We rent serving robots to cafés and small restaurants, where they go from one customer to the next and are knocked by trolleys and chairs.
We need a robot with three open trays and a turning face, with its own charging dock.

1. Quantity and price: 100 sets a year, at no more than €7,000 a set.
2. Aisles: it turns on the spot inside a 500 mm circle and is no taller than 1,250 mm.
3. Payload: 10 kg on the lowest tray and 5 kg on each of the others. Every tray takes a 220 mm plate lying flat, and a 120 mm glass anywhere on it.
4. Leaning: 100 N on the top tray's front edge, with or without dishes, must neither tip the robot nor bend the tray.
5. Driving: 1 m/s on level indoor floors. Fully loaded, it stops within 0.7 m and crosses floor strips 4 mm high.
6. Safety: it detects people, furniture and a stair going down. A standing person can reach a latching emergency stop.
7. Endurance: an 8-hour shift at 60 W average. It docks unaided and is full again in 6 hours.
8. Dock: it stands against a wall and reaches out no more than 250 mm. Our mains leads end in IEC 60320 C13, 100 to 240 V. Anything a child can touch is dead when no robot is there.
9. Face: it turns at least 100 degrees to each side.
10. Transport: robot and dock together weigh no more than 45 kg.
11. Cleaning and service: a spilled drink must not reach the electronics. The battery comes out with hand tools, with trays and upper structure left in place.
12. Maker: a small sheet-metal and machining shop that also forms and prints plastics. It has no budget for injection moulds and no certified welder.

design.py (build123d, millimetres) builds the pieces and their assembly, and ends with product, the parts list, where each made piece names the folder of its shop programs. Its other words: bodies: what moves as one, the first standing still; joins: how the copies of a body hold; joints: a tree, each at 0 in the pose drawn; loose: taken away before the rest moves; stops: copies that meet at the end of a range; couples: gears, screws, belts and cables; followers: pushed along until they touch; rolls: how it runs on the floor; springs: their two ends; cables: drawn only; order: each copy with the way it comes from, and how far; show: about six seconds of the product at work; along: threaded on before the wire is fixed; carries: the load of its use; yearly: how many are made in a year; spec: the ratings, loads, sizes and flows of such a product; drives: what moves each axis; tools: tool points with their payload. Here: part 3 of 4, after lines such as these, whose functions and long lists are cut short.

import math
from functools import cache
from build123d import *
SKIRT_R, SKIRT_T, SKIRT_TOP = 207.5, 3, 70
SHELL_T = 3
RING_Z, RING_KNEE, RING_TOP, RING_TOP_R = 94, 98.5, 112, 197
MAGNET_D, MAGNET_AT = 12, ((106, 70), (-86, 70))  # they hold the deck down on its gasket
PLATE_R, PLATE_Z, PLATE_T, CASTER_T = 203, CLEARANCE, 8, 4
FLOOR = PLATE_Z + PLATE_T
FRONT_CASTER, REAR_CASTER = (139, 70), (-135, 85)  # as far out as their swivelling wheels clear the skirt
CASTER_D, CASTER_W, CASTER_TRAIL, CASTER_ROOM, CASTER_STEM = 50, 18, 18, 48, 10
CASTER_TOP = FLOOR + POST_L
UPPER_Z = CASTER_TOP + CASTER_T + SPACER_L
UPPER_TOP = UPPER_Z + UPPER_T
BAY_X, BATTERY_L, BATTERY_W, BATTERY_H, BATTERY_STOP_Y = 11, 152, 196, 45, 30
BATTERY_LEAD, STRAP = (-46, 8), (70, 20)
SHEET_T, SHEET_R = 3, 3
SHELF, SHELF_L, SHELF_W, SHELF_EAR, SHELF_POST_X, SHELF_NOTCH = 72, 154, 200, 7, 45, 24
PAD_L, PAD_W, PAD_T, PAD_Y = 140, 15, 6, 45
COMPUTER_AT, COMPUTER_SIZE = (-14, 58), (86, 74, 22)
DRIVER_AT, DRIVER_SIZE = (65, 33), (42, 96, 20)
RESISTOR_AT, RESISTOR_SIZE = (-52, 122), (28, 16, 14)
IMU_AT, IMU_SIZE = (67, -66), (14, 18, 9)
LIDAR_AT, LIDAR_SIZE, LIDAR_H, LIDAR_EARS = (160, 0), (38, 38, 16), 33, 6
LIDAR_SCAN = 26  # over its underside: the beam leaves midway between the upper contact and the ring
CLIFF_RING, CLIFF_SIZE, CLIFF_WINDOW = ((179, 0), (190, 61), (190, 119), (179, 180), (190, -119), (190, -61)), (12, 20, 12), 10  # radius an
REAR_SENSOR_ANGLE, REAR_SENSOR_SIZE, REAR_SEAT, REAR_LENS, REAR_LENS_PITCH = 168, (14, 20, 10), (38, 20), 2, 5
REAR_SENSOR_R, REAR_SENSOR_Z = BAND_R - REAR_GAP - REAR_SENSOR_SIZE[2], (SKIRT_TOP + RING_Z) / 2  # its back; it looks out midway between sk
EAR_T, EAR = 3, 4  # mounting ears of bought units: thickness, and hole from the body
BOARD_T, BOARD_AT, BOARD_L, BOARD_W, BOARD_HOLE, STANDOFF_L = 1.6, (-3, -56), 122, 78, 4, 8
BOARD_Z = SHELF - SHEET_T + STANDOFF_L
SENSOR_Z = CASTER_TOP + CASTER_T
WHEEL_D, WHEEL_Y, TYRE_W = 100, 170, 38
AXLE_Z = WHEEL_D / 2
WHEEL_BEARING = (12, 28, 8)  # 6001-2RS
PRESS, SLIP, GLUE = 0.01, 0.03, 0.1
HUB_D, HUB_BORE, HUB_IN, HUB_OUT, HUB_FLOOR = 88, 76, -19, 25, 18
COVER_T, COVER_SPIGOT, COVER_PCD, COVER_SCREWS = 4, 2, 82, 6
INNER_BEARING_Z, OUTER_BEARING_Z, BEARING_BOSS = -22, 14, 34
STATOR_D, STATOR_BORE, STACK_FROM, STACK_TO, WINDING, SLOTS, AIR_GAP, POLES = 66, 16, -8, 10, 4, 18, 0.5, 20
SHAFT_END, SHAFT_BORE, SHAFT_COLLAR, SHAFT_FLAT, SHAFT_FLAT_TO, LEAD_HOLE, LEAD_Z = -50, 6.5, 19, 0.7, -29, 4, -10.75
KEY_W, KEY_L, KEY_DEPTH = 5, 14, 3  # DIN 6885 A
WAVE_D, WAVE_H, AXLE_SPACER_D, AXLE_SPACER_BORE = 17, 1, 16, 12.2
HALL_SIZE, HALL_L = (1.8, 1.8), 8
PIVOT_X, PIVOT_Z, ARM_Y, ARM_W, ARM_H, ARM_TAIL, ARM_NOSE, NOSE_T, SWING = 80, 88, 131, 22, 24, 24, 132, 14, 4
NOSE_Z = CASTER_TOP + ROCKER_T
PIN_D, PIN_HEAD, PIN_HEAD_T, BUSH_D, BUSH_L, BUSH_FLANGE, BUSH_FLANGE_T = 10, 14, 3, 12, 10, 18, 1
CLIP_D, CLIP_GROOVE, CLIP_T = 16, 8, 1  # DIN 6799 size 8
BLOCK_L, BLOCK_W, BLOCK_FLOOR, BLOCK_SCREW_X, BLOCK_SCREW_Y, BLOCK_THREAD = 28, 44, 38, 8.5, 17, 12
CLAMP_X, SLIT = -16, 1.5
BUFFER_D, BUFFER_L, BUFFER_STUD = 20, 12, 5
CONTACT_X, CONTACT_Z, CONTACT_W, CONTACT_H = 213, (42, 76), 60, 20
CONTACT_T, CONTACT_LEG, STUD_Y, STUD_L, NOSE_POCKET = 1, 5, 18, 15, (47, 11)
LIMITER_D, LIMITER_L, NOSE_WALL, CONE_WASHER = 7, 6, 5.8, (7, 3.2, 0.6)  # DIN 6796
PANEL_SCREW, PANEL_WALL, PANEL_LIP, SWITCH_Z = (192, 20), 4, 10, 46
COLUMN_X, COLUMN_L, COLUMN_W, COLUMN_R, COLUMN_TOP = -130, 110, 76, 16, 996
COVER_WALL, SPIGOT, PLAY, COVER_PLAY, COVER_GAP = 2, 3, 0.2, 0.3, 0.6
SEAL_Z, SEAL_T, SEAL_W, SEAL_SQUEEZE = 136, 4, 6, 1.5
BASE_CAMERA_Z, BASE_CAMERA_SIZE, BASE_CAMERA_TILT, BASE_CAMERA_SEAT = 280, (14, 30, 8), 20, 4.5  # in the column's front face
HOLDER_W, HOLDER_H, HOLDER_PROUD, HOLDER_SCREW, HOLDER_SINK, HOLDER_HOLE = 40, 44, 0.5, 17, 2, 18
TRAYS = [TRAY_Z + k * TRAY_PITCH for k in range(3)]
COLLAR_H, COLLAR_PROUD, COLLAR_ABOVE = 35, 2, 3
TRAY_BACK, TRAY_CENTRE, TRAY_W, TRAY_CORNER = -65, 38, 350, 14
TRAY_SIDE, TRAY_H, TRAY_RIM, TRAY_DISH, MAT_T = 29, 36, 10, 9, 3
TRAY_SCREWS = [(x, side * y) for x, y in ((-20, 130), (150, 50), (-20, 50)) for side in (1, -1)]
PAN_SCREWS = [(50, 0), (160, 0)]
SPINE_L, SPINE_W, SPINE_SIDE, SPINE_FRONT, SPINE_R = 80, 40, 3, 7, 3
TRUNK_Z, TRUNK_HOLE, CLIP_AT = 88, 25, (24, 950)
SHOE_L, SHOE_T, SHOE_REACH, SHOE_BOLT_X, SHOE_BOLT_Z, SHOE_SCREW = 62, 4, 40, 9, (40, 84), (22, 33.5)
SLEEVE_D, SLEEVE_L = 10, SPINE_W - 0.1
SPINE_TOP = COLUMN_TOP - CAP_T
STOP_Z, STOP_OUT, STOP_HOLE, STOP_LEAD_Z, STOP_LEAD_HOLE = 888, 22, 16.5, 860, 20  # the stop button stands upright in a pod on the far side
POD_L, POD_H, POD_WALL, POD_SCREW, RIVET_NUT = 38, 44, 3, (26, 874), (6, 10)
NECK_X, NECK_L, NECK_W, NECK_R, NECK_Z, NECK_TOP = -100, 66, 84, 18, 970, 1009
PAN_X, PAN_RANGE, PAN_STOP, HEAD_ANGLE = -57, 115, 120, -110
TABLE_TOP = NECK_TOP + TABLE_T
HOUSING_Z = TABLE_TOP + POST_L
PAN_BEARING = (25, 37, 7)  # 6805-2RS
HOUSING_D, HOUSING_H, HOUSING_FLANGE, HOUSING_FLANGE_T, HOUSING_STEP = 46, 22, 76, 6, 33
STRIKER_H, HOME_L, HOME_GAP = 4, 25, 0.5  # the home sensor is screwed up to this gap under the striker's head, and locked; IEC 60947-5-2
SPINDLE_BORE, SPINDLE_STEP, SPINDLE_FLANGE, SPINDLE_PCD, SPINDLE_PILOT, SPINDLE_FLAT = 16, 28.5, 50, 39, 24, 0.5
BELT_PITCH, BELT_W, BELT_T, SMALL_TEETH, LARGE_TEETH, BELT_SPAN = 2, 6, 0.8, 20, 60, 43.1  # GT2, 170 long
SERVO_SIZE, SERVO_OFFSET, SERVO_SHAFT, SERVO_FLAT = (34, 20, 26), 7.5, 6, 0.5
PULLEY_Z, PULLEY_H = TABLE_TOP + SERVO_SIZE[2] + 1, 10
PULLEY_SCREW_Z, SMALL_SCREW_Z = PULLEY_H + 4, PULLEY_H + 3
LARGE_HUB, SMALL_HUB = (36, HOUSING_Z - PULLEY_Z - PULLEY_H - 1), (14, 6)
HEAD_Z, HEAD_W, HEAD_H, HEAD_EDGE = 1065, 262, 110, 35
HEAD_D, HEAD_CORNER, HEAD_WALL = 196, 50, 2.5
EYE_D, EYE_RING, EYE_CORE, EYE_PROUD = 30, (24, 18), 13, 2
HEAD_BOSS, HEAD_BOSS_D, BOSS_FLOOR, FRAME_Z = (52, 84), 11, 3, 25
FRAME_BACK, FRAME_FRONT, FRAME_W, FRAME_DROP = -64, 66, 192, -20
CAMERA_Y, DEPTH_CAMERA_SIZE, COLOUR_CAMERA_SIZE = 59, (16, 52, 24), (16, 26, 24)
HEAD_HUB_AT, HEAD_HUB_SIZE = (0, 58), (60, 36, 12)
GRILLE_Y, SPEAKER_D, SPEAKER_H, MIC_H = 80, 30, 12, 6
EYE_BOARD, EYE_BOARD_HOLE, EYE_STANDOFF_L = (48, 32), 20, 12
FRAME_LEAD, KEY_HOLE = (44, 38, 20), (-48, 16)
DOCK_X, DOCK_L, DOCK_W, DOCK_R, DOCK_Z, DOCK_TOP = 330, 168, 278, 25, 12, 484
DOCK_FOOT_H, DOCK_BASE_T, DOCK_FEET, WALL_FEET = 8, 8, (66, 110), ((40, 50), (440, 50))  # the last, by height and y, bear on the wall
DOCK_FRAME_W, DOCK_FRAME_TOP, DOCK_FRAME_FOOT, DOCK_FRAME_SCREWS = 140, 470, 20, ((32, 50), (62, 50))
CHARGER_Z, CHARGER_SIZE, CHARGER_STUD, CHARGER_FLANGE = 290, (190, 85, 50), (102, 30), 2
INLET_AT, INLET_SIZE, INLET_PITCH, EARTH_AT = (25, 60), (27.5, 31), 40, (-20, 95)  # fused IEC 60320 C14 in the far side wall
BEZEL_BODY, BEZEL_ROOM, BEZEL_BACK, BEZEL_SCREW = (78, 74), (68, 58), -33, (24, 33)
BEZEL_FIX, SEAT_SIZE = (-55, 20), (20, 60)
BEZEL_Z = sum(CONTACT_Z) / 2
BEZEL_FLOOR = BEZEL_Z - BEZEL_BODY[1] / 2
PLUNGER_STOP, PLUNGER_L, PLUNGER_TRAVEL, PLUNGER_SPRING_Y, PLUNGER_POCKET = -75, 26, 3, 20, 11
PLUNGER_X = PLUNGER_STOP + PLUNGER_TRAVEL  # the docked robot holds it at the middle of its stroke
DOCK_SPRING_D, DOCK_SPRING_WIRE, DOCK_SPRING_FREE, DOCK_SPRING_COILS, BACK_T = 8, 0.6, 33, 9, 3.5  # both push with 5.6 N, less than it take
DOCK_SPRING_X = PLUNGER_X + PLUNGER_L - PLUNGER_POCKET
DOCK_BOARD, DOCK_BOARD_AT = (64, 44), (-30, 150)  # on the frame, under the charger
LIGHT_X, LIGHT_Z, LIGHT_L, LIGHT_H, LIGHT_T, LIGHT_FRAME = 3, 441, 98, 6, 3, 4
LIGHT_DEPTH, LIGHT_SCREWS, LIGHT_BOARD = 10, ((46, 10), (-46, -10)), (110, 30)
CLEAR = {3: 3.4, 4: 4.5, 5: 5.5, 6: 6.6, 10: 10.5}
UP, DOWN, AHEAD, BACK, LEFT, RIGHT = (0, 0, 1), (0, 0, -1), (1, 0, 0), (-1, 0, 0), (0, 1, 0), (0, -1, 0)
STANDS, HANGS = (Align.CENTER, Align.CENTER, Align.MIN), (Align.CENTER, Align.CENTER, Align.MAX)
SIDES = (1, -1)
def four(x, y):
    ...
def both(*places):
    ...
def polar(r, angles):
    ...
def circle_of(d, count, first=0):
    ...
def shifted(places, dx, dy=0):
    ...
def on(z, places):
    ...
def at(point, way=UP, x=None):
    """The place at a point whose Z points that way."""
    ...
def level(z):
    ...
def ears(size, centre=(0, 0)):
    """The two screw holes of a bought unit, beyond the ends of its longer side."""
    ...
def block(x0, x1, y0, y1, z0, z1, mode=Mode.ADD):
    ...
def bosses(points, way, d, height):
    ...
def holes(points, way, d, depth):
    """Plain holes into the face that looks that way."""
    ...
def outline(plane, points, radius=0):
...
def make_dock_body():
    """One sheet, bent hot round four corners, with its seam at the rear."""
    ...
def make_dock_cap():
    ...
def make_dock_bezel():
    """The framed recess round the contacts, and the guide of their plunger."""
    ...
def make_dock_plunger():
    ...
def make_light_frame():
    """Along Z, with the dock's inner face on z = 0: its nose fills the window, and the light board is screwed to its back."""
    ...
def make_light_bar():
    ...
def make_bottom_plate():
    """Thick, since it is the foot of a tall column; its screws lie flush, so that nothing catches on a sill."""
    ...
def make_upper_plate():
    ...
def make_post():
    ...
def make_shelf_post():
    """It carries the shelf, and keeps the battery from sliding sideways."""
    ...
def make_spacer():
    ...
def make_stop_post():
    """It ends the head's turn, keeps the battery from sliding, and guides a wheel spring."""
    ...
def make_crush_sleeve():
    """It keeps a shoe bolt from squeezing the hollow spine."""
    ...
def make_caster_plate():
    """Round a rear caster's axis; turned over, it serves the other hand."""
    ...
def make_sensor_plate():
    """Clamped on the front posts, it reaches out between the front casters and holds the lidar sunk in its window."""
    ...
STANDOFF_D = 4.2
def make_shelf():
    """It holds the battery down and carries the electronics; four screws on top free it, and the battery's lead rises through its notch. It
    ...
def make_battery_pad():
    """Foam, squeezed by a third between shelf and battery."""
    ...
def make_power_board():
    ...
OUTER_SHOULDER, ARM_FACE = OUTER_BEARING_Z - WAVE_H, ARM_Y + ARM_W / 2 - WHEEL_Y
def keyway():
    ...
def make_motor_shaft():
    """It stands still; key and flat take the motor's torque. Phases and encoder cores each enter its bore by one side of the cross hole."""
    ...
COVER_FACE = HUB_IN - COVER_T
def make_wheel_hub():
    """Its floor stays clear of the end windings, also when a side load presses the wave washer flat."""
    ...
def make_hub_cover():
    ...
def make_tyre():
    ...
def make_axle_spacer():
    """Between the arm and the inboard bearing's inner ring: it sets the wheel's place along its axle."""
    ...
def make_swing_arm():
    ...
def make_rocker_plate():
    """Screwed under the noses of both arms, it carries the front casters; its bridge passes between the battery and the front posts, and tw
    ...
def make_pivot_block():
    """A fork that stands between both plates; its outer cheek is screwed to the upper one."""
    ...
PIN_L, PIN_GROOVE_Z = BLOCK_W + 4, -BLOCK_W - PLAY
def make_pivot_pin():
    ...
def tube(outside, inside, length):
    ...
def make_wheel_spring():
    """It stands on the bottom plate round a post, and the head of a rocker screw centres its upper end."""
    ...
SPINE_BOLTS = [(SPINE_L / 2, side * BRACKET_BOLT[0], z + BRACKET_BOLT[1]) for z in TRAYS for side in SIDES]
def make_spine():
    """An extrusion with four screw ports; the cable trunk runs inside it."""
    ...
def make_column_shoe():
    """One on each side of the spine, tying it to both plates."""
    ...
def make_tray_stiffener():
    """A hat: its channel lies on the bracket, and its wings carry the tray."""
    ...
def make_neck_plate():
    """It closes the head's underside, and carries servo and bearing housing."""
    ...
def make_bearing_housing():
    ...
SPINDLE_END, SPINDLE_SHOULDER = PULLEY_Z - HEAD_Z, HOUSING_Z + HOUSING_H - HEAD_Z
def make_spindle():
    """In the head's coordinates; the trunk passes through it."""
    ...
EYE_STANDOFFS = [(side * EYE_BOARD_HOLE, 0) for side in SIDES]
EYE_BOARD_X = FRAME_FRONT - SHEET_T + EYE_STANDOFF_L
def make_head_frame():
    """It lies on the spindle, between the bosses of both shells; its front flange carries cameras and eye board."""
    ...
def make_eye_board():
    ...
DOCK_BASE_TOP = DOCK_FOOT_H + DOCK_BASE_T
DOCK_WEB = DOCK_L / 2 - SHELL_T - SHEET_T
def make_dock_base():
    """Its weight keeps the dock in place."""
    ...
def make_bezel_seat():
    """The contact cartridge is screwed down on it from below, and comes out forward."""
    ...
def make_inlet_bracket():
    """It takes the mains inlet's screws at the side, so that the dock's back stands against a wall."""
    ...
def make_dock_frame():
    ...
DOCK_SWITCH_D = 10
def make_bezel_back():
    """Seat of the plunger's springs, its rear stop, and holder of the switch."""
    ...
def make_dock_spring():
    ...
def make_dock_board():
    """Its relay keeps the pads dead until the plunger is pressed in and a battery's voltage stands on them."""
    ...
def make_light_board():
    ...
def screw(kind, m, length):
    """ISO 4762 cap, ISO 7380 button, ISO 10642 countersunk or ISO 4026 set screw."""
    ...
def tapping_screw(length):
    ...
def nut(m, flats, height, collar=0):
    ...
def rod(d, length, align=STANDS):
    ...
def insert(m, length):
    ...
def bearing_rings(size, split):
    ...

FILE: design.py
def make_e_clip():
    with BuildPart() as part:
        add(tube(CLIP_D, CLIP_GROOVE, CLIP_T))
        block(0, CLIP_D, -3.5, 3.5, 0, CLIP_T, Mode.SUBTRACT)
    return part.part


def make_bush():
    with BuildPart() as part:
        revolve(turned((PIN_D + SLIP, BUSH_FLANGE_T), (BUSH_FLANGE, BUSH_FLANGE_T), (BUSH_FLANGE, 0), (BUSH_D, 0), (BUSH_D, BUSH_FLANGE_T - BUSH_L), (PIN_D + SLIP, BUSH_FLANGE_T - BUSH_L)), Axis.Z)
    return part.part


LUG_T, LUG_BARREL, GROMMET_LIP = 0.8, (9, 16), 1.5


def ring_terminal(m):
    with BuildPart() as part:
        Cylinder(m / 2 + 2, LUG_T, align=STANDS)
        block(0, LUG_BARREL[0], -2, 2, 0, LUG_T)
        block(*LUG_BARREL, -2, 2, 0, 4)
        holes([(0, 0, 0)], DOWN, m + 0.3, LUG_T)
    return part.part


@cache
def grommet(d, wall):
    """For that hole in a wall whose far face is z = 0."""
    with BuildPart() as part:
        revolve(turned((d - 4, -GROMMET_LIP), (d - 1, -GROMMET_LIP), (d + 2, 0), (d, 0), (d, wall), (d + 3, wall), (d + 3, wall + GROMMET_LIP), (d - 4, wall + GROMMET_LIP)), Axis.Z)
    return part.part


def make_dock_foot():
    with BuildPart() as part:
        Cone(8.4, 10, DOCK_FOOT_H, align=HANGS)
    return part.part


def make_buffer():
    """A rubber cylinder that stands on z = 0, with its stud in the plate."""
    with BuildPart() as part:
        Cylinder(BUFFER_D / 2, BUFFER_L, align=STANDS)
        Cylinder(2.5, BUFFER_STUD, align=HANGS)
    return part.part


def make_main_switch():
    with BuildPart() as part:
        Box(19, 12.7, 11, align=HANGS)
        Box(7.8, 4.8, 17, align=HANGS)
        Box(21, 15, 2, align=STANDS)
        extrude(outline(Plane.XZ, [(-8, 2), (8, 2), (8, 5), (-8, 3)]), 5, both=True)
    return part.part

# ================================================================ bought units
def unit(size, sockets=(), screws=None, ears_at=0, hole=CLEAR[3]):
    """A cased unit on two ears, with its sockets as (place, way, width); each supplier has a mounting of its own"""
    with BuildPart() as part:
        extrude(rounded(level(0), *size[:2], 2), size[2])
        for x, y in screws or ears(size):
            extrude(rounded(level(ears_at), 2 * EAR + 4 * (abs(x) > abs(y)), 2 * EAR + 4 * (abs(x) <= abs(y)), 1.5, (x - math.copysign(2, x) * (abs(x) > abs(y)), y - math.copysign(2, y) * (abs(x) <= abs(y)))), EAR_T)
        holes(on(ears_at + EAR_T, screws or ears(size)), UP, hole, EAR_T)
        for place, way, width in sockets:
            with Locations(at(place, way)):
                Box(width, 7, 2 * SOCKET)
    return part.part


SOCKET = 3
COMPUTER_PORTS = {"supply": -22, "head": -8, "camera": 6, "lidar": 20}
COMPUTER_SOCKETS = [((x, -COMPUTER_SIZE[1] / 2, 12), RIGHT, 12) for x in COMPUTER_PORTS.values()]
DRIVER_SOCKETS = [((12, side * DRIVER_SIZE[1] / 2, 12), (0, side, 0), 14) for side in SIDES] + [((-12, -DRIVER_SIZE[1] / 2, 14), RIGHT, 10)]


def make_computer():
    with BuildPart() as part:
        add(unit(COMPUTER_SIZE, COMPUTER_SOCKETS))
        holes([(-15, 8, COMPUTER_SIZE[2])], UP, 40, 6)  # its fan
        bosses([(-15, 8, COMPUTER_SIZE[2] - 6)], UP, 16, 5)
    return part.part


def make_lidar():
    with BuildPart() as part:
        add(unit(LIDAR_SIZE, [((-LIDAR_SIZE[0] / 2, 0, 12), BACK, 10)], LIDAR_SCREWS, LIDAR_EARS))
        turret = LIDAR_SIZE[0] - 3
        revolve(turned((0, 0), (turret, 0), (turret, LIDAR_SCAN - 2), (turret - 2, LIDAR_SCAN - 2), (turret - 2, LIDAR_SCAN + 2), (turret, LIDAR_SCAN + 2),
                       (turret, LIDAR_H - 2), (turret - 4, LIDAR_H), (0, LIDAR_H)), Axis.Z)
    return part.part


def make_camera(size, lenses):
    """It looks along +Z, and its lead leaves from the back."""
    with BuildPart() as part:
        add(unit(size))
        bosses([(0, y, size[2]) for y in lenses], UP, 8, 2)
    return part.part


def make_base_camera():
    """It looks along +Z, and its lead leaves from the back."""
    with BuildPart() as part:
        extrude(rounded(level(0), *BASE_CAMERA_SIZE[:2], 2), BASE_CAMERA_SIZE[2])
        holes(on(BASE_CAMERA_SIZE[2], both((0, 6))), UP, 7, 0.5)
    return part.part


def make_rear_sensor():
    """Emitter and receiver look along +Z, through the infrared-clear band, and its leads leave from the back."""
    with BuildPart() as part:
        add(unit(REAR_SENSOR_SIZE))
        holes(on(REAR_SENSOR_SIZE[2], REAR_LENSES), UP, REAR_LENS, 0.2)
    return part.part


def make_battery():
    """Its lead leaves from the top, beside the strap that lifts it."""
    with BuildPart() as part:
        Box(BATTERY_L, BATTERY_W, BATTERY_H, align=STANDS)
        fillet(part.edges(), 3)
        bosses([(BATTERY_LEAD[0] - BAY_X, BATTERY_LEAD[1], BATTERY_H)], UP, 14, 2)
        block(-STRAP[0] / 2, STRAP[0] / 2, -STRAP[1] / 2, STRAP[1] / 2, BATTERY_H, BATTERY_H + 3)
        block(8 - STRAP[0] / 2, STRAP[0] / 2 - 8, -STRAP[1], STRAP[1], BATTERY_H, BATTERY_H + 2, Mode.SUBTRACT)
    return part.part


def make_stator():
    """Eighteen wound teeth on a laminated core."""
    stack = STACK_TO - STACK_FROM
    with BuildPart() as part:
        with BuildSketch(level(STACK_FROM)):
            Circle(STATOR_D / 2)
            Circle(STATOR_BORE / 2, mode=Mode.SUBTRACT)
            Rectangle(STATOR_BORE / 2 + KEY_W - KEY_DEPTH + 0.3, KEY_W, align=(Align.MIN, Align.CENTER), mode=Mode.SUBTRACT)
            with PolarLocations(STATOR_D / 2, SLOTS, 180 / SLOTS):
                Rectangle(5, 2, mode=Mode.SUBTRACT)
        extrude(amount=stack)
        with Locations((0, 0, STACK_FROM + stack / 2)), PolarLocations(STATOR_D / 2 - 8.5, SLOTS):
            Box(11, 6, stack + 2 * WINDING)
    return part.part


def make_encoder_board():
    """Its three Hall sensors stand in slots of the stator, which centre and clock it; the code ring only counts, and needs no clocking."""
    with BuildPart() as part:
        add(tube(STATOR_D - 0.5, BEARING_BOSS + 2, BOARD_T))
        with Locations((0, 0, BOARD_T)), PolarLocations(STATOR_D / 2 - 1.5, 3, 180 / SLOTS):
            Box(*HALL_SIZE, HALL_L, align=STANDS)
    return part.part


def make_key():
    with BuildPart() as part:
        extrude(keyway(), KEY_W)
    return part.part


def make_shaft_grommet():
    """From the shaft's end, into its bore."""
    with BuildPart() as part:
        revolve(turned((5, 6), (SHAFT_BORE, 6), (SHAFT_BORE, 0), (10, 0), (10, -GROMMET_LIP), (5, -GROMMET_LIP)), Axis.Z)
    return part.part


def make_trunk_clip():
    """A mount on the spine's front wall, within a finger's reach of its top; its tie is closed round the head's cables once they are in."""
    wall = SPINE_L / 2 - SPINE_FRONT - CLIP_AT[0]
    with BuildPart() as part:
        Cylinder(5.5, 4, align=STANDS)
        block(4.5, wall, -6, 6, -4, 8)
        holes([(0, 0, 0)], DOWN, 8.6, 4)
    return part.part


def make_magnet_ring():
    with BuildPart() as part:
        add(tube(HUB_BORE - 0.05, STATOR_D + 2 * AIR_GAP, STACK_TO - STACK_FROM))
        with PolarLocations(STATOR_D / 2 + AIR_GAP, POLES):
            Box(4, 1, STACK_TO - STACK_FROM, align=STANDS, mode=Mode.SUBTRACT)
    return part.part


def make_caster_stem():
    """From the face that bears on the caster plate."""
    with BuildPart() as part:
        Cylinder(CASTER_STEM / 2, 18, align=STANDS)
        Cylinder(16, 6, align=HANGS)
    return part.part


def make_caster_fork():
    axle = CASTER_D / 2 - CASTER_TOP
    with BuildPart() as part:
        with BuildSketch(Plane.XZ):
            Polygon((13, -9), (-17, -9), (-CASTER_TRAIL - 8, axle), (-CASTER_TRAIL + 7, axle - 4), align=None)
            with Locations((-CASTER_TRAIL, axle)):
                Circle(8)
        extrude(amount=CASTER_W / 2 + 3, both=True)
        block(-CASTER_D, CASTER_D, -CASTER_W / 2 - 1, CASTER_W / 2 + 1, -12, -CASTER_TOP, Mode.SUBTRACT)
        bosses([(0, 0, -6.05)], DOWN, 36, 6)
        bosses([(-CASTER_TRAIL, -CASTER_W / 2 - 4.5, axle)], LEFT, 6, CASTER_W + 9)
    return part.part


def make_caster_wheel():
    with BuildPart() as part:
        Cylinder(CASTER_D / 2, CASTER_W)
        fillet(part.edges().filter_by(GeomType.CIRCLE), CASTER_W / 2 - 1)  # a round tread swivels lightly
        Cylinder(3.05, CASTER_W, mode=Mode.SUBTRACT)
        Cylinder(6, CASTER_W + 1.8)
        Cylinder(3.05, CASTER_W + 2, mode=Mode.SUBTRACT)
    return part.part


def make_stop_button():
    """Its panel face is z = 0; short body, M16 x 1."""
    with BuildPart() as part:
        revolve(turned((0, -13), (15, -13), (15, -8), (16, -8), (16, 0), (20, 0), (20, 8), (29, 10), (29, 15), (22, 19), (0, 20)), Axis.Z)
    return part.part


def make_servo():
    """From the floor under its output."""
    with BuildPart() as part:
        with Locations((-SERVO_OFFSET, 0, 0)):
            add(unit(SERVO_SIZE, screws=shifted(SERVO_SCREWS, SERVO_OFFSET - BELT_SPAN), hole=3))
        holes([(0, 0, SERVO_SIZE[2])], UP, SERVO_SHAFT + 0.1, 6)
    return part.part


def flatted(d, length):
    with BuildPart() as part:
        Cylinder(d / 2, length, align=STANDS)
        block(d / 2 - SERVO_FLAT, d, -d, d, 0, length, Mode.SUBTRACT)
    return part.part


def pulley_d(teeth):
    return teeth * BELT_PITCH / math.pi - 0.5


def make_pulley(teeth, bore, hub, set_screw, collar=False):
    """GT2, flanged, with a set screw in its hub; the large one's collar ends at the bearing's inner ring."""
    d = pulley_d(teeth)
    with BuildPart() as part:
        with BuildSketch(level(1)):
            Circle(d / 2)
            with PolarLocations(d / 2 - 0.2, teeth):
                Circle(0.55, mode=Mode.SUBTRACT)
        extrude(amount=PULLEY_H - 2)
        bosses([(0, 0, 0), (0, 0, PULLEY_H - 1)], UP, d + 4, 1)
        bosses([(0, 0, PULLEY_H)], UP, *hub)
        if collar:
            bosses([(0, 0, PULLEY_H)], UP, SPINDLE_STEP, hub[1] + 1)
        holes([(hub[0] / 2, 0, set_screw[1])], AHEAD, set_screw[0], hub[0] / 2)
        holes([(0, 0, 0)], DOWN, bore, HOUSING_Z - PULLEY_Z)
    return part.part


def belt_section(grow):
    large, small = pulley_d(LARGE_TEETH) / 2 + grow, pulley_d(SMALL_TEETH) / 2 + grow
    (nx, ny), = polar(1, [math.degrees(math.acos((large - small) / BELT_SPAN))])
    with BuildSketch() as sketch:
        with BuildLine():
            big = ThreePointArc((large * nx, large * ny), (-large, 0), (large * nx, -large * ny))
            little = ThreePointArc((BELT_SPAN + small * nx, -small * ny), (BELT_SPAN + small, 0), (BELT_SPAN + small * nx, small * ny))
            Line(big @ 1, little @ 0)
            Line(little @ 1, big @ 0)
        make_face()
    return sketch.sketch


def make_belt():
    with BuildPart() as part:
        extrude(belt_section(BELT_T), BELT_W, dir=UP)
        extrude(belt_section(0), BELT_W, dir=UP, mode=Mode.SUBTRACT)
    return part.part


def make_speaker():
    with BuildPart() as part:
        revolve(turned((0, 3), (SPEAKER_D - 4, 0), (SPEAKER_D, 0), (SPEAKER_D, 4), (18, 7), (18, SPEAKER_H), (0, SPEAKER_H)), Axis.Z)
    return part.part


def make_microphone_array():
    with BuildPart() as part:
        Cylinder(SPEAKER_D / 2, MIC_H, align=STANDS)
        holes([(0, 0, 0)], DOWN, SPEAKER_D - 4, 2)
        bosses(on(2, circle_of(20, 4)), DOWN, 4, 1)
    return part.part


def make_charger():
    with BuildPart() as part:
        extrude(rounded(level(0), *CHARGER_SIZE[:2], 4), CHARGER_SIZE[2])
        extrude(rounded(level(0), 2 * CHARGER_STUD[0] + 12, CHARGER_SIZE[1], 4), CHARGER_FLANGE)
        holes(on(CHARGER_FLANGE, four(*CHARGER_STUD)), UP, CLEAR[4], CHARGER_FLANGE)
    return part.part


def make_inlet():
    with BuildPart() as part:
        extrude(rounded(level(0), INLET_PITCH + 10, INLET_SIZE[1] + 3, 5), 3)
        extrude(rounded(level(0), INLET_SIZE[0] - 0.6, INLET_SIZE[1] - 0.6, 2), -20)
        extrude(rounded(level(3), 24, 16, 2, (0, 5)), -17, mode=Mode.SUBTRACT)
        for x, y in ((-7, 3), (7, 3), (0, 7)):
            block(x - 1, x + 1, y - 2, y + 2, -14, 0)
        block(-12, 12, -14, -6, 3, 4)  # fuse drawer
        holes([(side * INLET_PITCH / 2, 0, 3) for side in SIDES], UP, CLEAR[3], 3)
    return part.part


def make_dock_switch():
    """A plunger switch: from the face that bears on the holder's inside, its case reaching back along -Z."""
    with BuildPart() as part:
        revolve(turned((0, -18), (DOCK_SWITCH_D, -18), (DOCK_SWITCH_D, 0), (DOCK_SWITCH_D + 3, 0), (DOCK_SWITCH_D + 3, 2), (0, 2)), Axis.Z)
        holes([(0, 0, 2)], UP, 4.1, 14)
    return part.part


# ================================================================ places
HEAD = Location((PAN_X, 0, HEAD_Z), (0, 0, HEAD_ANGLE))
HOME_Z = HEAD_Z + FRAME_Z - STRIKER_H - HOME_GAP - HOME_L
EYE = HEAD * at((HEAD_D / 2 + EYE_PROUD, 0, 0), AHEAD)
PAN, DOCK, COLUMN = Pos(PAN_X, 0, 0), Pos(DOCK_X, 0, 0), Pos(COLUMN_X, 0, 0)
LIGHT = DOCK * at((LIGHT_X, SHELL_T - DOCK_W / 2, LIGHT_Z), RIGHT)
WHEELS = [at((0, side * WHEEL_Y, AXLE_Z), (0, side, 0), UP) for side in SIDES]
ROBOT_CONTACTS = [Pos(CONTACT_X, 0, z) for z in CONTACT_Z]
DOCK_CONTACTS = [at((CONTACT_X, 0, z), UP, BACK) for z in CONTACT_Z]
REAR_SENSORS = [Rot(0, 0, a) * at((REAR_SENSOR_R, 0, REAR_SENSOR_Z), AHEAD, UP) for a in REAR_TURNS]
DOCK_BOARD_PLACE = DOCK * at((DOCK_WEB + SHEET_T - STANDOFF_L, *DOCK_BOARD_AT), BACK, RIGHT)
STOP_BUTTON = COLUMN * Pos(0, COLUMN_W / 2 + STOP_OUT, STOP_Z)
LARGE_PULLEY = HEAD * Pos(0, 0, SPINDLE_END)
SMALL_PULLEY = PAN * Pos(BELT_SPAN, 0, PULLEY_Z)


def set_at(part, points, way=UP, frame=Location()):
    return [frame * at(p, way) * part for p in points]


def either_hand(part, place, thickness):
    """A plate on the casters' level at the left, and turned over at the right."""
    return [Pos(x, y, CASTER_TOP + thickness / 2) * Rot(180 * (y < 0), 0, 0) * Pos(0, 0, -thickness / 2) * part for x, y in both(place)]


def in_head(x, y, z):
    return [round(v, 2) for v in (HEAD * Pos(x, y, z)).position]


def head_way(x, y, z):
    return [round(v, 5) for v in Vector(x, y, z).rotate(Axis.Z, HEAD_ANGLE)]


if __name__ == "__main__":
    skirt, bumper, lug, contact, post, spacer = make_skirt(), make_bumper_strip(), make_skirt_lug(), make_contact(), make_post(), make_spacer()
    stem, fork, caster_wheel = make_caster_stem(), make_caster_fork(), make_caster_wheel()
    shaft, hub, hub_cover, tyre, stator, magnets = make_motor_shaft(), make_wheel_hub(), make_hub_cover(), make_tyre(), make_stator(), make_magnet_ring()
    encoder, code_ring = make_encoder_board(), tube(STATOR_D - 12, BEARING_BOSS + 0.2, 2)
    key, shaft_grommet, axle_spacer, wave_washer = make_key(), make_shaft_grommet(), make_axle_spacer(), tube(WAVE_D, AXLE_SPACER_BORE, WAVE_H)
    wheel_inner, wheel_outer = bearing_rings(WHEEL_BEARING, 17.1)
    pan_inner, pan_outer = bearing_rings(PAN_BEARING, 28.8)
    arm, pivot_block, pin, bush, clip = make_swing_arm(), make_pivot_block(), make_pivot_pin(), make_bush(), make_e_clip()
    wheel_spring, buffer, shoe = make_wheel_spring(), make_buffer(), make_column_shoe()
    middle_cover, collar, bracket = make_middle_cover(), make_collar(), make_tray_bracket()
    tray, pan, stiffener, mat, visor = make_tray(), make_tray_pan(), make_tray_stiffener(), make_tray_mat(), make_visor()
    cliff, dock_spring, dock_foot = unit(CLIFF_SIZE), make_dock_spring(), make_dock_foot()
    standoff, eye_standoff = tube(STANDOFF_D, 3, STANDOFF_L), tube(STANDOFF_D, 3, EYE_STANDOFF_L)
    pins = [at((PIVOT_X, side * (ARM_Y - BLOCK_W / 2), PIVOT_Z), (0, -side, 0), DOWN) for side in SIDES]
    rear_sensor, sensor_seat, sensor_gasket = make_rear_sensor(), make_sensor_seat(), make_sensor_gasket()
    limiter, terminal, cone_washer = tube(LIMITER_D, CONE_WASHER[1], LIMITER_L), ring_terminal(3), tube(*CONE_WASHER)
    contact_studs = [place * at((0, side * STUD_Y, 0), BACK, RIGHT) for place in ROBOT_CONTACTS + DOCK_CONTACTS for side in SIDES]
    washer_seats = [place * Pos(0, 0, CONTACT_T + LIMITER_L + LUG_T * (k % 2 == 0)) for k, place in enumerate(contact_studs)]  # the first stud of each strip has the terminal
    assembly = Compound(children=[
        Pos(0, 0, PLATE_Z) * make_bottom_plate(),  # Bottom plate-1
        Pos(0, 0, UPPER_Z) * make_upper_plate(),  # Upper plate-1
        *set_at(post, on(FLOOR, POSTS) + on(TABLE_TOP, shifted(PAN_POSTS, PAN_X))),  # Post
        *set_at(spacer, on(SENSOR_Z, TALL_POSTS)),  # Spacer
        *either_hand(make_caster_plate(), REAR_CASTER, CASTER_T),  # Caster plate
        Pos(0, 0, CASTER_TOP) * make_rocker_plate(),  # Rocker plate-1
        *set_at(screw("ISO4762", 6, 16), on(CASTER_TOP, ROCKER_SCREWS), DOWN),  # Rocker screw
        *set_at(stem, on(CASTER_TOP, CASTERS)),  # Caster stem
        *set_at(fork, on(CASTER_TOP, CASTERS)),  # Caster fork
        *set_at(caster_wheel, on(CASTER_D / 2, shifted(CASTERS, -CASTER_TRAIL)), LEFT),  # Caster wheel
        *set_at(nut(10, 16, 8.4, 3), [(x, y, NOSE_Z if x > 0 else SENSOR_Z) for x, y in CASTERS]),  # Caster nut
        *set_at(screw("ISO10642", 5, 16), on(PLATE_Z, PLATE_SCREWS), DOWN),  # Plate screw
        *set_at(make_stop_post(), on(FLOOR, SPRINGS + BATTERY_STOPS) + on(HOUSING_Z + HOUSING_FLANGE_T, shifted(PAN_STOPS, PAN_X))),  # Stop post
        *set_at(screw("ISO7380", 5, 16), on(SENSOR_Z, END_POSTS)),  # End post screw
        *set_at(screw("ISO10642", 5, 50), on(UPPER_TOP, TALL_POSTS)),  # Spacer screw
        *set_at(screw("ISO10642", 5, 12), on(UPPER_TOP, BLOCK_TOP_SCREWS)),  # Block screw
        *[place * shaft for place in WHEELS],  # Motor shaft
        *[place * stator for place in WHEELS],  # Stator
        *[place * key for place in WHEELS],  # Stator key
        *[place * Pos(0, 0, OUTER_SHOULDER) * wave_washer for place in WHEELS],  # Wave washer
        *[place * Pos(0, 0, ARM_FACE) * axle_spacer for place in WHEELS],  # Axle spacer
        *[place * Pos(0, 0, SHAFT_END) * shaft_grommet for place in WHEELS],  # Shaft grommet
        *[place * Pos(0, 0, STACK_FROM - WINDING - BOARD_T) * encoder for place in WHEELS],  # Encoder board
        *[place * hub for place in WHEELS],  # Wheel hub
        *[place * Pos(0, 0, STACK_FROM) * magnets for place in WHEELS],  # Magnet ring
        *[place * hub_cover for place in WHEELS],  # Hub cover
        *[place * Pos(0, 0, HUB_IN + COVER_SPIGOT) * code_ring for place in WHEELS],  # Code ring
        *[place * Pos(0, 0, z) * wheel_inner for place in WHEELS for z in (INNER_BEARING_Z, OUTER_BEARING_Z)],  # Wheel bearing inner ring
        *[place * Pos(0, 0, z) * wheel_outer for place in WHEELS for z in (INNER_BEARING_Z, OUTER_BEARING_Z)],  # Wheel bearing outer ring
        *[place * Pos(0, 0, 1) * tyre for place in WHEELS],  # Tyre
        *[s for place in WHEELS for s in set_at(screw("ISO7380", 3, 10), on(COVER_FACE, COVER_HOLES), DOWN, place)],  # Hub screw
        *set_at(arm, on(AXLE_Z, both((0, ARM_Y)))),  # Swing arm
        *[at((PIVOT_X, side * ARM_Y + face * ARM_W / 2, PIVOT_Z), (0, face, 0)) * bush for side in SIDES for face in SIDES],  # Pivot bush
        *set_at(screw("ISO4762", 5, 22), on(AXLE_Z + ARM_H / 2, both((CLAMP_X, ARM_Y)))),  # Clamp screw
        *set_at(screw("ISO4026", 5, 8), on(AXLE_Z + WHEEL_BEARING[0] / 2 - SHAFT_FLAT + 8, both((0, ARM_Y)))),  # Shaft set screw
        *[at((PIVOT_X, side * ARM_Y, FLOOR), UP, (side, 0, 0)) * pivot_block for side in SIDES],  # Pivot block
        *[place * pin for place in pins],  # Pivot pin
        *[place * Pos(0, 0, PIN_GROOVE_Z - CLIP_T) * clip for place in pins],  # Pin clip
        *set_at(wheel_spring, on(FLOOR, SPRINGS)),  # Wheel spring
        *(set_at(buffer, on(FLOOR, DROOP_STOPS)) + set_at(buffer, on(UPPER_Z, BUMP_STOPS), DOWN)),  # Buffer
        Pos(BAY_X, 0, FLOOR) * make_battery(),  # Battery-1
        *set_at(make_shelf_post(), on(FLOOR, SHELF_POSTS)),  # Shelf post
        Pos(0, 0, SHELF - SHEET_T) * make_shelf(),  # Shelf-1
        *set_at(make_battery_pad(), on(SHELF - SHEET_T - PAD_T, both((BAY_X, PAD_Y)))),  # Battery pad
        *set_at(screw("ISO7380", 5, 12), on(SHELF, SHELF_POSTS)),  # Shelf post screw
        *set_at(standoff, on(SHELF - SHEET_T, shifted(BOARD_HOLES, *BOARD_AT))),  # Board standoff
        Pos(*BOARD_AT, BOARD_Z) * make_power_board(),  # Power board-1
        *set_at(screw("ISO7380", 3, 6), on(BOARD_Z + BOARD_T, shifted(BOARD_HOLES, *BOARD_AT))),  # Board screw
        Pos(*COMPUTER_AT, SHELF) * make_computer(),  # Computer-1
        Pos(*DRIVER_AT, SHELF) * unit(DRIVER_SIZE, DRIVER_SOCKETS),  # Motor driver-1
        Pos(*RESISTOR_AT, FLOOR) * unit(RESISTOR_SIZE),  # Brake resistor-1
        *set_at(screw("ISO7380", 3, 8), on(FLOOR + EAR_T, RESISTOR_SCREWS)),  # Resistor screw
        Pos(*IMU_AT, SHELF) * unit(IMU_SIZE),  # Inertial unit-1
        *set_at(screw("ISO7380", 3, 6), on(SHELF + EAR_T, SHELF_SCREWS)),  # Shelf screw
        Pos(0, 0, CASTER_TOP) * make_sensor_plate(),  # Sensor plate-1
        Pos(*LIDAR_AT, SENSOR_Z - LIDAR_EARS) * make_lidar(),  # Lidar-1
        *set_at(screw("ISO4762", 3, 6), on(SENSOR_Z + EAR_T, SENSOR_SCREWS)),  # Sensor screw
        *[Rot(0, 0, a) * sensor_seat for a in REAR_TURNS],  # Sensor seat
        *[place * rear_sensor for place in REAR_SENSORS],  # Rear sensor
        *[place * Pos(0, 0, REAR_SENSOR_SIZE[2]) * sensor_gasket for place in REAR_SENSORS],  # Sensor gasket
        *[s for place in REAR_SENSORS for s in set_at(tapping_screw(9.5), on(0, ears(REAR_SENSOR_SIZE)), DOWN, place)],  # Rear sensor screw
        *[Location((x, y, FLOOR), (0, 0, a)) * cliff for (x, y), (_, a) in zip(CLIFFS, CLIFF_RING)],  # Cliff sensor
        *set_at(screw("ISO7380", 3, 8), on(FLOOR + EAR_T, CLIFF_SCREWS)),  # Cliff screw
        COLUMN * make_spine(),  # Spine-1
        COLUMN * at((SPINE_L / 2 - SPINE_FRONT, 0, TRUNK_Z), AHEAD) * grommet(TRUNK_HOLE, SPINE_FRONT),  # Trunk grommet-1
        COLUMN * Pos(CLIP_AT[0], 0, CLIP_AT[1]) * make_trunk_clip(),  # Trunk clip-1
        *set_at(make_crush_sleeve(), [(x, -SLEEVE_L / 2, z) for x, z in SHOE_BOLTS], LEFT, COLUMN),  # Crush sleeve
        *[COLUMN * Rot(0, 0, a) * shoe for a in (0, 180)],  # Column shoe
        *set_at(screw("ISO4762", 6, 55), [(x, SPINE_W / 2 + SHOE_T, z) for x, z in SHOE_BOLTS], LEFT, COLUMN),  # Shoe bolt
        *set_at(nut(6, 10, 5.2, 1.8), [(x, -SPINE_W / 2 - SHOE_T, z) for x, z in SHOE_BOLTS], RIGHT, COLUMN),  # Shoe nut
        *set_at(screw("ISO10642", 6, 25), on(PLATE_Z, PORTS), DOWN),  # Spine screw
        *set_at(screw("ISO10642", 4, 12), on(PLATE_Z, SHOE_SCREWS), DOWN),  # Lower shoe screw
        *set_at(screw("ISO10642", 4, 10), on(UPPER_TOP, SHOE_SCREWS)),  # Upper shoe screw
        *[Rot(0, 0, a) * skirt for a in (0, 180)],  # Skirt
        *[Rot(0, 0, a) * bumper for a in (0, 180)],  # Bumper strip
        *[Location((0, 0, FLOOR), (0, 0, a)) * lug for a in LUG_TURNS],  # Skirt lug
        Location() * make_contact_block(),  # Contact block-1
        Location() * make_nose_strip(),  # Nose strip-1
        Rot(0, 0, 180) * make_switch_panel(),  # Switch panel-1
        at((6 - SKIRT_R, 0, SWITCH_Z), BACK) * make_main_switch(),  # Main switch-1
        *set_at(insert(4, 6), on(FLOOR, LUGS + PANEL_SCREWS), DOWN),  # Skirt insert
        *set_at(screw("ISO10642", 4, 16), on(PLATE_Z, LUGS + PANEL_SCREWS), DOWN),  # Skirt screw
        *[place * contact for place in ROBOT_CONTACTS + DOCK_CONTACTS],  # Contact
        *[place * rod(3, STUD_L) for place in contact_studs],  # Contact stud
        *[place * Pos(0, 0, CONTACT_T) * limiter for place in contact_studs],  # Contact sleeve
        *[place * Pos(0, 0, CONTACT_T + LIMITER_L) * terminal for place in contact_studs[::2]],  # Contact terminal
        *[place * cone_washer for place in washer_seats],  # Contact washer
        *[place * Pos(0, 0, CONE_WASHER[2]) * nut(3, 5.5, 2.4, 1.6) for place in washer_seats],  # Contact nut
        Location() * make_band(),  # Band-1
        Location() * make_base_ring(),  # Base ring-1
        *set_at(screw("ISO10642", 3, 8), on(RING_TOP, RING_SCREWS)),  # Ring screw
        Pos(0, 0, UPPER_TOP) * make_hatch_gasket(),  # Hatch gasket-1

        Pos(0, 0, RING_TOP) * make_deck(),  # Deck-1
        *set_at(rod(MAGNET_D, SHELL_T), on(UPPER_TOP, MAGNETS)),  # Deck magnet
        COLUMN * make_column_foot(),  # Column foot-1
        COLUMN * Pos(0, 0, SEAL_Z - SEAL_T) * make_foot_seal(),  # Foot seal-1
        COLUMN * Pos(0, 0, UPPER_TOP) * make_lower_cover(),  # Lower cover-1
        COLUMN * make_camera_holder(),  # Camera holder-1
        COLUMN * CAMERA_SEAT * make_base_camera(),  # Base camera-1
        *set_at(screw("ISO7380", 3, 20), [(HOLDER_FACE - HOLDER_SINK, 0, z) for z in HOLDER_SCREWS], AHEAD, COLUMN),  # Holder screw
        *[COLUMN * Pos(0, 0, z + COLLAR_ABOVE) * middle_cover for z in TRAYS[:2]],  # Middle cover
        COLUMN * Pos(0, 0, TRAYS[2] + COLLAR_ABOVE) * make_top_cover(),  # Top cover-1
        COLUMN * at((0, SPINE_W / 2 - SPINE_SIDE, STOP_LEAD_Z), LEFT) * grommet(STOP_LEAD_HOLE, SPINE_SIDE),  # Spine grommet-1
        COLUMN * at((0, COLUMN_W / 2 - COVER_WALL, STOP_LEAD_Z), LEFT) * grommet(STOP_LEAD_HOLE, COVER_WALL),  # Cover grommet-1
        *set_at(tube(RIVET_NUT[0], 4, RIVET_NUT[1]), POD_SCREWS, RIGHT, COLUMN),  # Rivet nut
        COLUMN * make_stop_pod(),  # Stop pod-1
        *set_at(screw("ISO7380", 4, 12), [(x, y + POD_WALL, z) for x, y, z in POD_SCREWS], LEFT, COLUMN),  # Pod screw
        STOP_BUTTON * make_stop_button(),  # Stop button-1
        STOP_BUTTON * at((0, 0, -POD_WALL), DOWN) * tube(21, 16, 4),  # Stop button ring-1
        *[COLUMN * Pos(0, 0, z + COLLAR_ABOVE - COLLAR_H) * collar for z in TRAYS],  # Collar
        *[Pos(0, 0, z) * bracket for z in TRAYS],  # Tray bracket
        *set_at(screw("ISO10642", 6, 35), [(TRAY_BACK - 0.5, y, z) for _, y, z in SPINE_BOLTS], AHEAD),  # Bracket bolt
        *[Pos(0, 0, z) * stiffener for z in TRAYS],  # Tray stiffener
        *[Pos(0, 0, z) * pan for z in TRAYS],  # Tray pan
        *[Pos(0, 0, z) * tray for z in TRAYS],  # Tray
        *[Pos(0, 0, z - TRAY_DISH) * mat for z in TRAYS],  # Tray mat
        *[s for z in TRAYS for s in set_at(screw("ISO7380", 3, 6), on(z - TRAY_H, PAN_SCREWS), DOWN)],  # Pan screw
        *[s for z in TRAYS for s in set_at(screw("ISO7380", 5, 12), on(z + SEAT_Z + SHEET_T, SEAT_HOLES))],  # Seat screw
        *[s for z in TRAYS for s in set_at(screw("ISO10642", 3, 6), on(z - TRAY_DISH, TRAY_SCREWS))],  # Tray screw
        COLUMN * Pos(0, 0, SPINE_TOP) * make_column_cap(),  # Column cap-1
        *set_at(screw("ISO10642", 6, 25), on(COLUMN_TOP, PORTS)),  # Cap screw
        Pos(NECK_X, 0, COLUMN_TOP) * make_neck(),  # Neck-1
        PAN * Pos(0, 0, NECK_TOP) * make_neck_plate(),  # Neck plate-1
        *set_at(screw("ISO4762", 4, 25), on(TABLE_TOP, TABLE_SCREWS), UP, PAN),  # Neck screw
        *set_at(screw("ISO10642", 5, 16), on(NECK_TOP, PAN_POSTS), DOWN, PAN),  # Pan post screw
        PAN * Pos(BELT_SPAN, 0, TABLE_TOP) * make_servo(),  # Servo-1
        PAN * Pos(BELT_SPAN, 0, TABLE_TOP + SERVO_SIZE[2] - 6) * flatted(SERVO_SHAFT - SLIP, PULLEY_H + SMALL_HUB[1] + 7),  # Servo output-1
        *set_at(screw("ISO7380", 3, 8), on(NECK_TOP, SERVO_SCREWS), DOWN, PAN),  # Servo screw
        SMALL_PULLEY * make_pulley(SMALL_TEETH, SERVO_SHAFT, SMALL_HUB, (3, SMALL_SCREW_Z)),  # Small pulley-1
        SMALL_PULLEY * at(((SERVO_SHAFT - SLIP) / 2 - SERVO_FLAT + 4, 0, SMALL_SCREW_Z), AHEAD) * screw("ISO4026", 3, 4),  # Servo set screw-1
        LARGE_PULLEY * make_pulley(LARGE_TEETH, PAN_BEARING[0], LARGE_HUB, (4, PULLEY_SCREW_Z), collar=True),  # Large pulley-1
        LARGE_PULLEY * at((PAN_BEARING[0] / 2 - SPINDLE_FLAT + 6, 0, PULLEY_SCREW_Z), AHEAD) * screw("ISO4026", 4, 6),  # Pulley set screw-1
        PAN * Pos(0, 0, PULLEY_Z + (PULLEY_H - BELT_W) / 2) * make_belt(),  # Belt-1
        PAN * Pos(0, 0, HOUSING_Z) * make_bearing_housing(),  # Bearing housing-1
        *set_at(screw("ISO4762", 5, 16), on(HOUSING_Z + HOUSING_FLANGE_T, PAN_POSTS), UP, PAN),  # Housing screw
        *set_at(screw("ISO7380", 5, 16), on(HOUSING_Z, PAN_STOPS), DOWN, PAN),  # Stop post screw
        PAN * Pos(*HOME[0], HOME_Z) * rod(5, HOME_L),  # Home sensor-1
        PAN * Pos(*HOME[0], HOUSING_Z + HOUSING_FLANGE_T) * nut(5, 8, 2.5),  # Home sensor nut-1
        *[PAN * Pos(0, 0, HOUSING_Z + z) * pan_inner for z in (0, HOUSING_H - PAN_BEARING[2])],  # Pan bearing inner ring
        *[PAN * Pos(0, 0, HOUSING_Z + z) * pan_outer for z in (0, HOUSING_H - PAN_BEARING[2])],  # Pan bearing outer ring
        HEAD * make_spindle(),  # Spindle-1
        HEAD * make_head_frame(),  # Head frame-1
        *set_at(screw("ISO7380", 4, 10), on(FRAME_Z + SHEET_T, SPINDLE_HOLES), UP, HEAD),  # Spindle screw
        *set_at(screw("ISO4762", 4, 10), on(FRAME_Z, STRIKER), DOWN, HEAD),  # Striker
        *set_at(nut(4, 7, 3.2, 1.8), on(FRAME_Z + SHEET_T, STRIKER), UP, HEAD),  # Striker nut
        *set_at(grommet(FRAME_LEAD[2], SHEET_T), on(FRAME_Z, four(*FRAME_LEAD[:2])), UP, HEAD),  # Frame grommet
        HEAD * at((FRAME_FRONT, CAMERA_Y, 0), AHEAD, DOWN) * make_camera(DEPTH_CAMERA_SIZE, (-18, 0, 18)),  # Depth camera-1
        HEAD * at((FRAME_FRONT, -CAMERA_Y, 0), AHEAD, DOWN) * make_camera(COLOUR_CAMERA_SIZE, (0,)),  # Colour camera-1
        *set_at(screw("ISO7380", 3, 6), [(FRAME_FRONT + EAR_T, y, z) for y, z in CAMERA_SCREWS], AHEAD, HEAD),  # Camera screw
        HEAD * Pos(*HEAD_HUB_AT, FRAME_Z + SHEET_T) * unit(HEAD_HUB_SIZE),  # Head hub-1
        *set_at(screw("ISO7380", 3, 6), on(FRAME_Z + SHEET_T + EAR_T, ears(HEAD_HUB_SIZE, HEAD_HUB_AT)), UP, HEAD),  # Head hub screw
        *set_at(eye_standoff, [(FRAME_FRONT - SHEET_T, y, z) for y, z in EYE_STANDOFFS], AHEAD, HEAD),  # Eye standoff
        HEAD * at((EYE_BOARD_X, 0, 0), AHEAD) * make_eye_board(),  # Eye board-1
        *set_at(screw("ISO7380", 3, 6), [(EYE_BOARD_X + BOARD_T, y, z) for y, z in EYE_STANDOFFS], AHEAD, HEAD),  # Eye board screw
        HEAD * make_lower_shell(),  # Lower shell-1
        HEAD * make_upper_shell(),  # Upper shell-1
        *set_at(insert(3, 5), on(FRAME_Z + SHEET_T, HEAD_BOSSES), DOWN, HEAD),  # Shell insert
        *set_at(screw("ISO4762", 3, 10), on(FRAME_Z - BOSS_FLOOR, HEAD_BOSSES), DOWN, HEAD),  # Shell screw
        HEAD * Pos(0, -GRILLE_Y, HEAD_WALL - HEAD_H / 2) * make_speaker(),  # Speaker-1
        HEAD * Pos(0, GRILLE_Y, HEAD_WALL - HEAD_H / 2) * make_microphone_array(),  # Microphone array-1
        *[HEAD * Rot(a, 0, 0) * visor for a in (0, 180)],  # Visor
        EYE * make_eye_bezel(),  # Eye bezel-1
        EYE * make_eye_ring(),  # Eye ring-1
        EYE * make_eye_core(),  # Eye core-1
        DOCK * Pos(0, 0, DOCK_FOOT_H) * make_dock_base(),  # Dock base-1
        *(set_at(dock_foot, on(DOCK_FOOT_H, four(*DOCK_FEET)), UP, DOCK) + set_at(dock_foot, [(DOCK_L / 2, y, z) for z, y in both(*WALL_FEET)], BACK, DOCK)),  # Dock foot
        DOCK * make_dock_frame(),  # Dock frame-1
        DOCK * make_inlet_bracket(),  # Inlet bracket-1
        DOCK * make_bezel_seat(),  # Bezel seat-1
        *set_at(screw("ISO7380", 5, 10), on(DOCK_BASE_TOP + SHEET_T, both(*DOCK_FRAME_SCREWS) + INLET_FOOT_SCREWS), UP, DOCK),  # Dock frame screw
        DOCK * at((DOCK_WEB, 0, CHARGER_Z), BACK, UP) * make_charger(),  # Charger-1
        *set_at(rod(4, 10), [(DOCK_WEB + SHEET_T, y, z) for y, z in CHARGER_STUDS], BACK, DOCK),  # Frame stud
        *set_at(nut(4, 7, 3.2), [(DOCK_WEB - CHARGER_FLANGE, y, z) for y, z in CHARGER_STUDS], BACK, DOCK),  # Frame nut
        DOCK * at((DOCK_WEB + SHEET_T, *EARTH_AT), BACK) * rod(4, 10),  # Earth stud-1
        DOCK * at((DOCK_WEB, *EARTH_AT), BACK) * tube(8, 4.3, LUG_T),  # Earth lock washer-1
        DOCK * at((DOCK_WEB - LUG_T, *EARTH_AT), BACK) * ring_terminal(4),  # Earth lug-1
        DOCK * at((DOCK_WEB - 2 * LUG_T, *EARTH_AT), BACK) * nut(4, 7, 3.2),  # Earth nut-1
        *set_at(standoff, [(DOCK_WEB + SHEET_T, y, z) for y, z in DOCK_STANDOFFS], BACK, DOCK),  # Dock standoff
        DOCK_BOARD_PLACE * make_dock_board(),  # Dock board-1
        *set_at(screw("ISO7380", 3, 6), on(BOARD_T, DOCK_BOARD_HOLES), UP, DOCK_BOARD_PLACE),  # Dock board screw
        DOCK * make_dock_body(),  # Dock body-1
        DOCK * Pos(0, 0, DOCK_TOP + GLUE) * make_dock_cap(),  # Dock cap-1
        *set_at(screw("ISO7380", 3, 6), [(DOCK_L / 2, y, z) for y, z in DOCK_SCREWS], AHEAD, DOCK),  # Dock screw
        DOCK * at((INLET_AT[0], DOCK_W / 2, INLET_AT[1]), LEFT, BACK) * make_inlet(),  # Mains inlet-1
        *set_at(screw("ISO7380", 3, 10), [(x, DOCK_W / 2 + 3, z) for x, z in INLET_SCREWS], LEFT, DOCK),  # Inlet screw
        DOCK * make_dock_bezel(),  # Dock bezel-1
        *set_at(insert(4, 6), on(BEZEL_FLOOR, both(BEZEL_FIX)), DOWN, DOCK),  # Bezel insert
        *set_at(screw("ISO7380", 4, 20), on(DOCK_FOOT_H, both(BEZEL_FIX)), DOWN, DOCK),  # Cartridge screw
        DOCK * make_dock_plunger(),  # Dock plunger-1
        DOCK * make_bezel_back(),  # Bezel back-1
        *set_at(dock_spring, on(BEZEL_Z, both((DOCK_SPRING_X, PLUNGER_SPRING_Y))), AHEAD, DOCK),  # Dock spring
        *set_at(tapping_screw(9.5), [(BEZEL_BACK + BACK_T, y, z) for y, z in BACK_SCREWS], AHEAD, DOCK),  # Bezel screw
        DOCK * at((BEZEL_BACK, 0, BEZEL_Z), BACK) * make_dock_switch(),  # Dock switch-1
        DOCK * at((PLUNGER_X + PLUNGER_L, 0, BEZEL_Z), AHEAD) * rod(4, 19),  # Dock switch button-1
        LIGHT * make_light_frame(),  # Light frame-1
        LIGHT * Pos(0, 0, SHELL_T + 0.5 - LIGHT_T) * make_light_bar(),  # Light bar-1
        LIGHT * Pos(0, 0, -LIGHT_DEPTH - BOARD_T) * make_light_board(),  # Light board-1
        *set_at(tapping_screw(9.5), on(-LIGHT_DEPTH - BOARD_T, LIGHT_SCREWS), DOWN, LIGHT),  # Light screw
    ])


# ================================================================ product
def n(name, *numbers):
    """The copies of a piece: n("Post", 4) is 1 to 4, n("Post", 5, 8) is 5 to 8."""
    first, last = (1, *numbers)[-2:]
    return [f"{name}-{k}" for k in range(first, last + 1)]


def made(name, material, finish, **more):
    return {name: {"folder": name.lower().replace(" ", "_"), "material": material, "finish": finish, **more}}


def bought(name, what, finish=None, grams=None, **more):
    return {name: {"bought": what, **({"finish": finish} if finish else {}), **({"grams": grams} if grams else {}), **more}}


def thread(d, pitch, start, end, male=False):
    return {"threads": [{"male": male, "d": d, "pitch": pitch, "from": start, "to": end}]}


def put(copies, way=None, travel=40, **more):
    return {"put": [copies] if isinstance(copies, str) else copies, **({"from": list(way), "travel": travel} if way else {}), **more}


def group(name, *steps):
    return {"group": name, "steps": list(steps)}


def joined(kind, first, second):
    """Joins in pairs; a single name goes with each of the other list."""
    first, second = ([c] if isinstance(c, str) else c for c in (first, second))
    count = max(len(first), len(second))
    return [[first[k * len(first) // count], second[k * len(second) // count], kind] for k in range(count)]


def cable(d, body, *corners, finish="black rubber"):
    """Straight runs between corners, bent at four diameters' radius; a corner lies on that body unless it names its own."""
    bodies = [p[0] if isinstance(p[0], str) else body for p in corners]
    points = [Vector(*(p[1] if isinstance(p[0], str) else p)) for p in corners]
    ways = [(b - a).normalized() for a, b in zip(points, points[1:])]
    through = [(bodies[0], points[0], ways[0])]
    for k, (before, after) in enumerate(zip(ways, ways[1:]), 1):
        room = min((points[k] - points[j]).length * (0.9 if j in (0, len(ways)) else 0.48) for j in (k - 1, k + 1))
        reach = min(max(4 * d * math.tan(math.radians(before.get_angle(after)) / 2), d), room)
        through += [(bodies[k], points[k] - before * reach, before), (bodies[k], points[k] + after * reach, after)]
    through.append((bodies[-1], points[-1], ways[-1]))
    return {"d": d, "finish": finish, "through": [[b, [round(v, 2) for v in p], [round(v, 3) for v in w]] for b, p, w in through]}


STEEL, TURNING_STEEL, ALU, ALU_SHEET, ALU_PROFILE = "mild steel S235", "free-cutting steel 11SMnPb30", "aluminium 6061-T6", "aluminium 5052-H32", "aluminium 6063-T6"
GREY, SATIN, SLATE, NAVY, DARK = "#b4bac2", "#a6abb3 paint", "#2c3d55", "#1b2a40", "#14171d"
CASTER = "swivel castor 50 mm polyurethane, ball race, M10 stem, 40 kg"
HUB_MOTOR = "frameless outer-rotor BLDC motor 76 x 18, 24 V 100 W, 2 N m rated, 5 N m peak"
ENCODER = "magnetic ring encoder 4096 counts with three Hall sensors, 5 V"
SERVO = "bus servo 12 V 6 W, 0.9 N m stall, 65 rpm, multi-turn absolute encoder"
DOCK_SWITCH = "plunger microswitch 30 V 1 A, closes at 1.5 of its 7 mm travel"
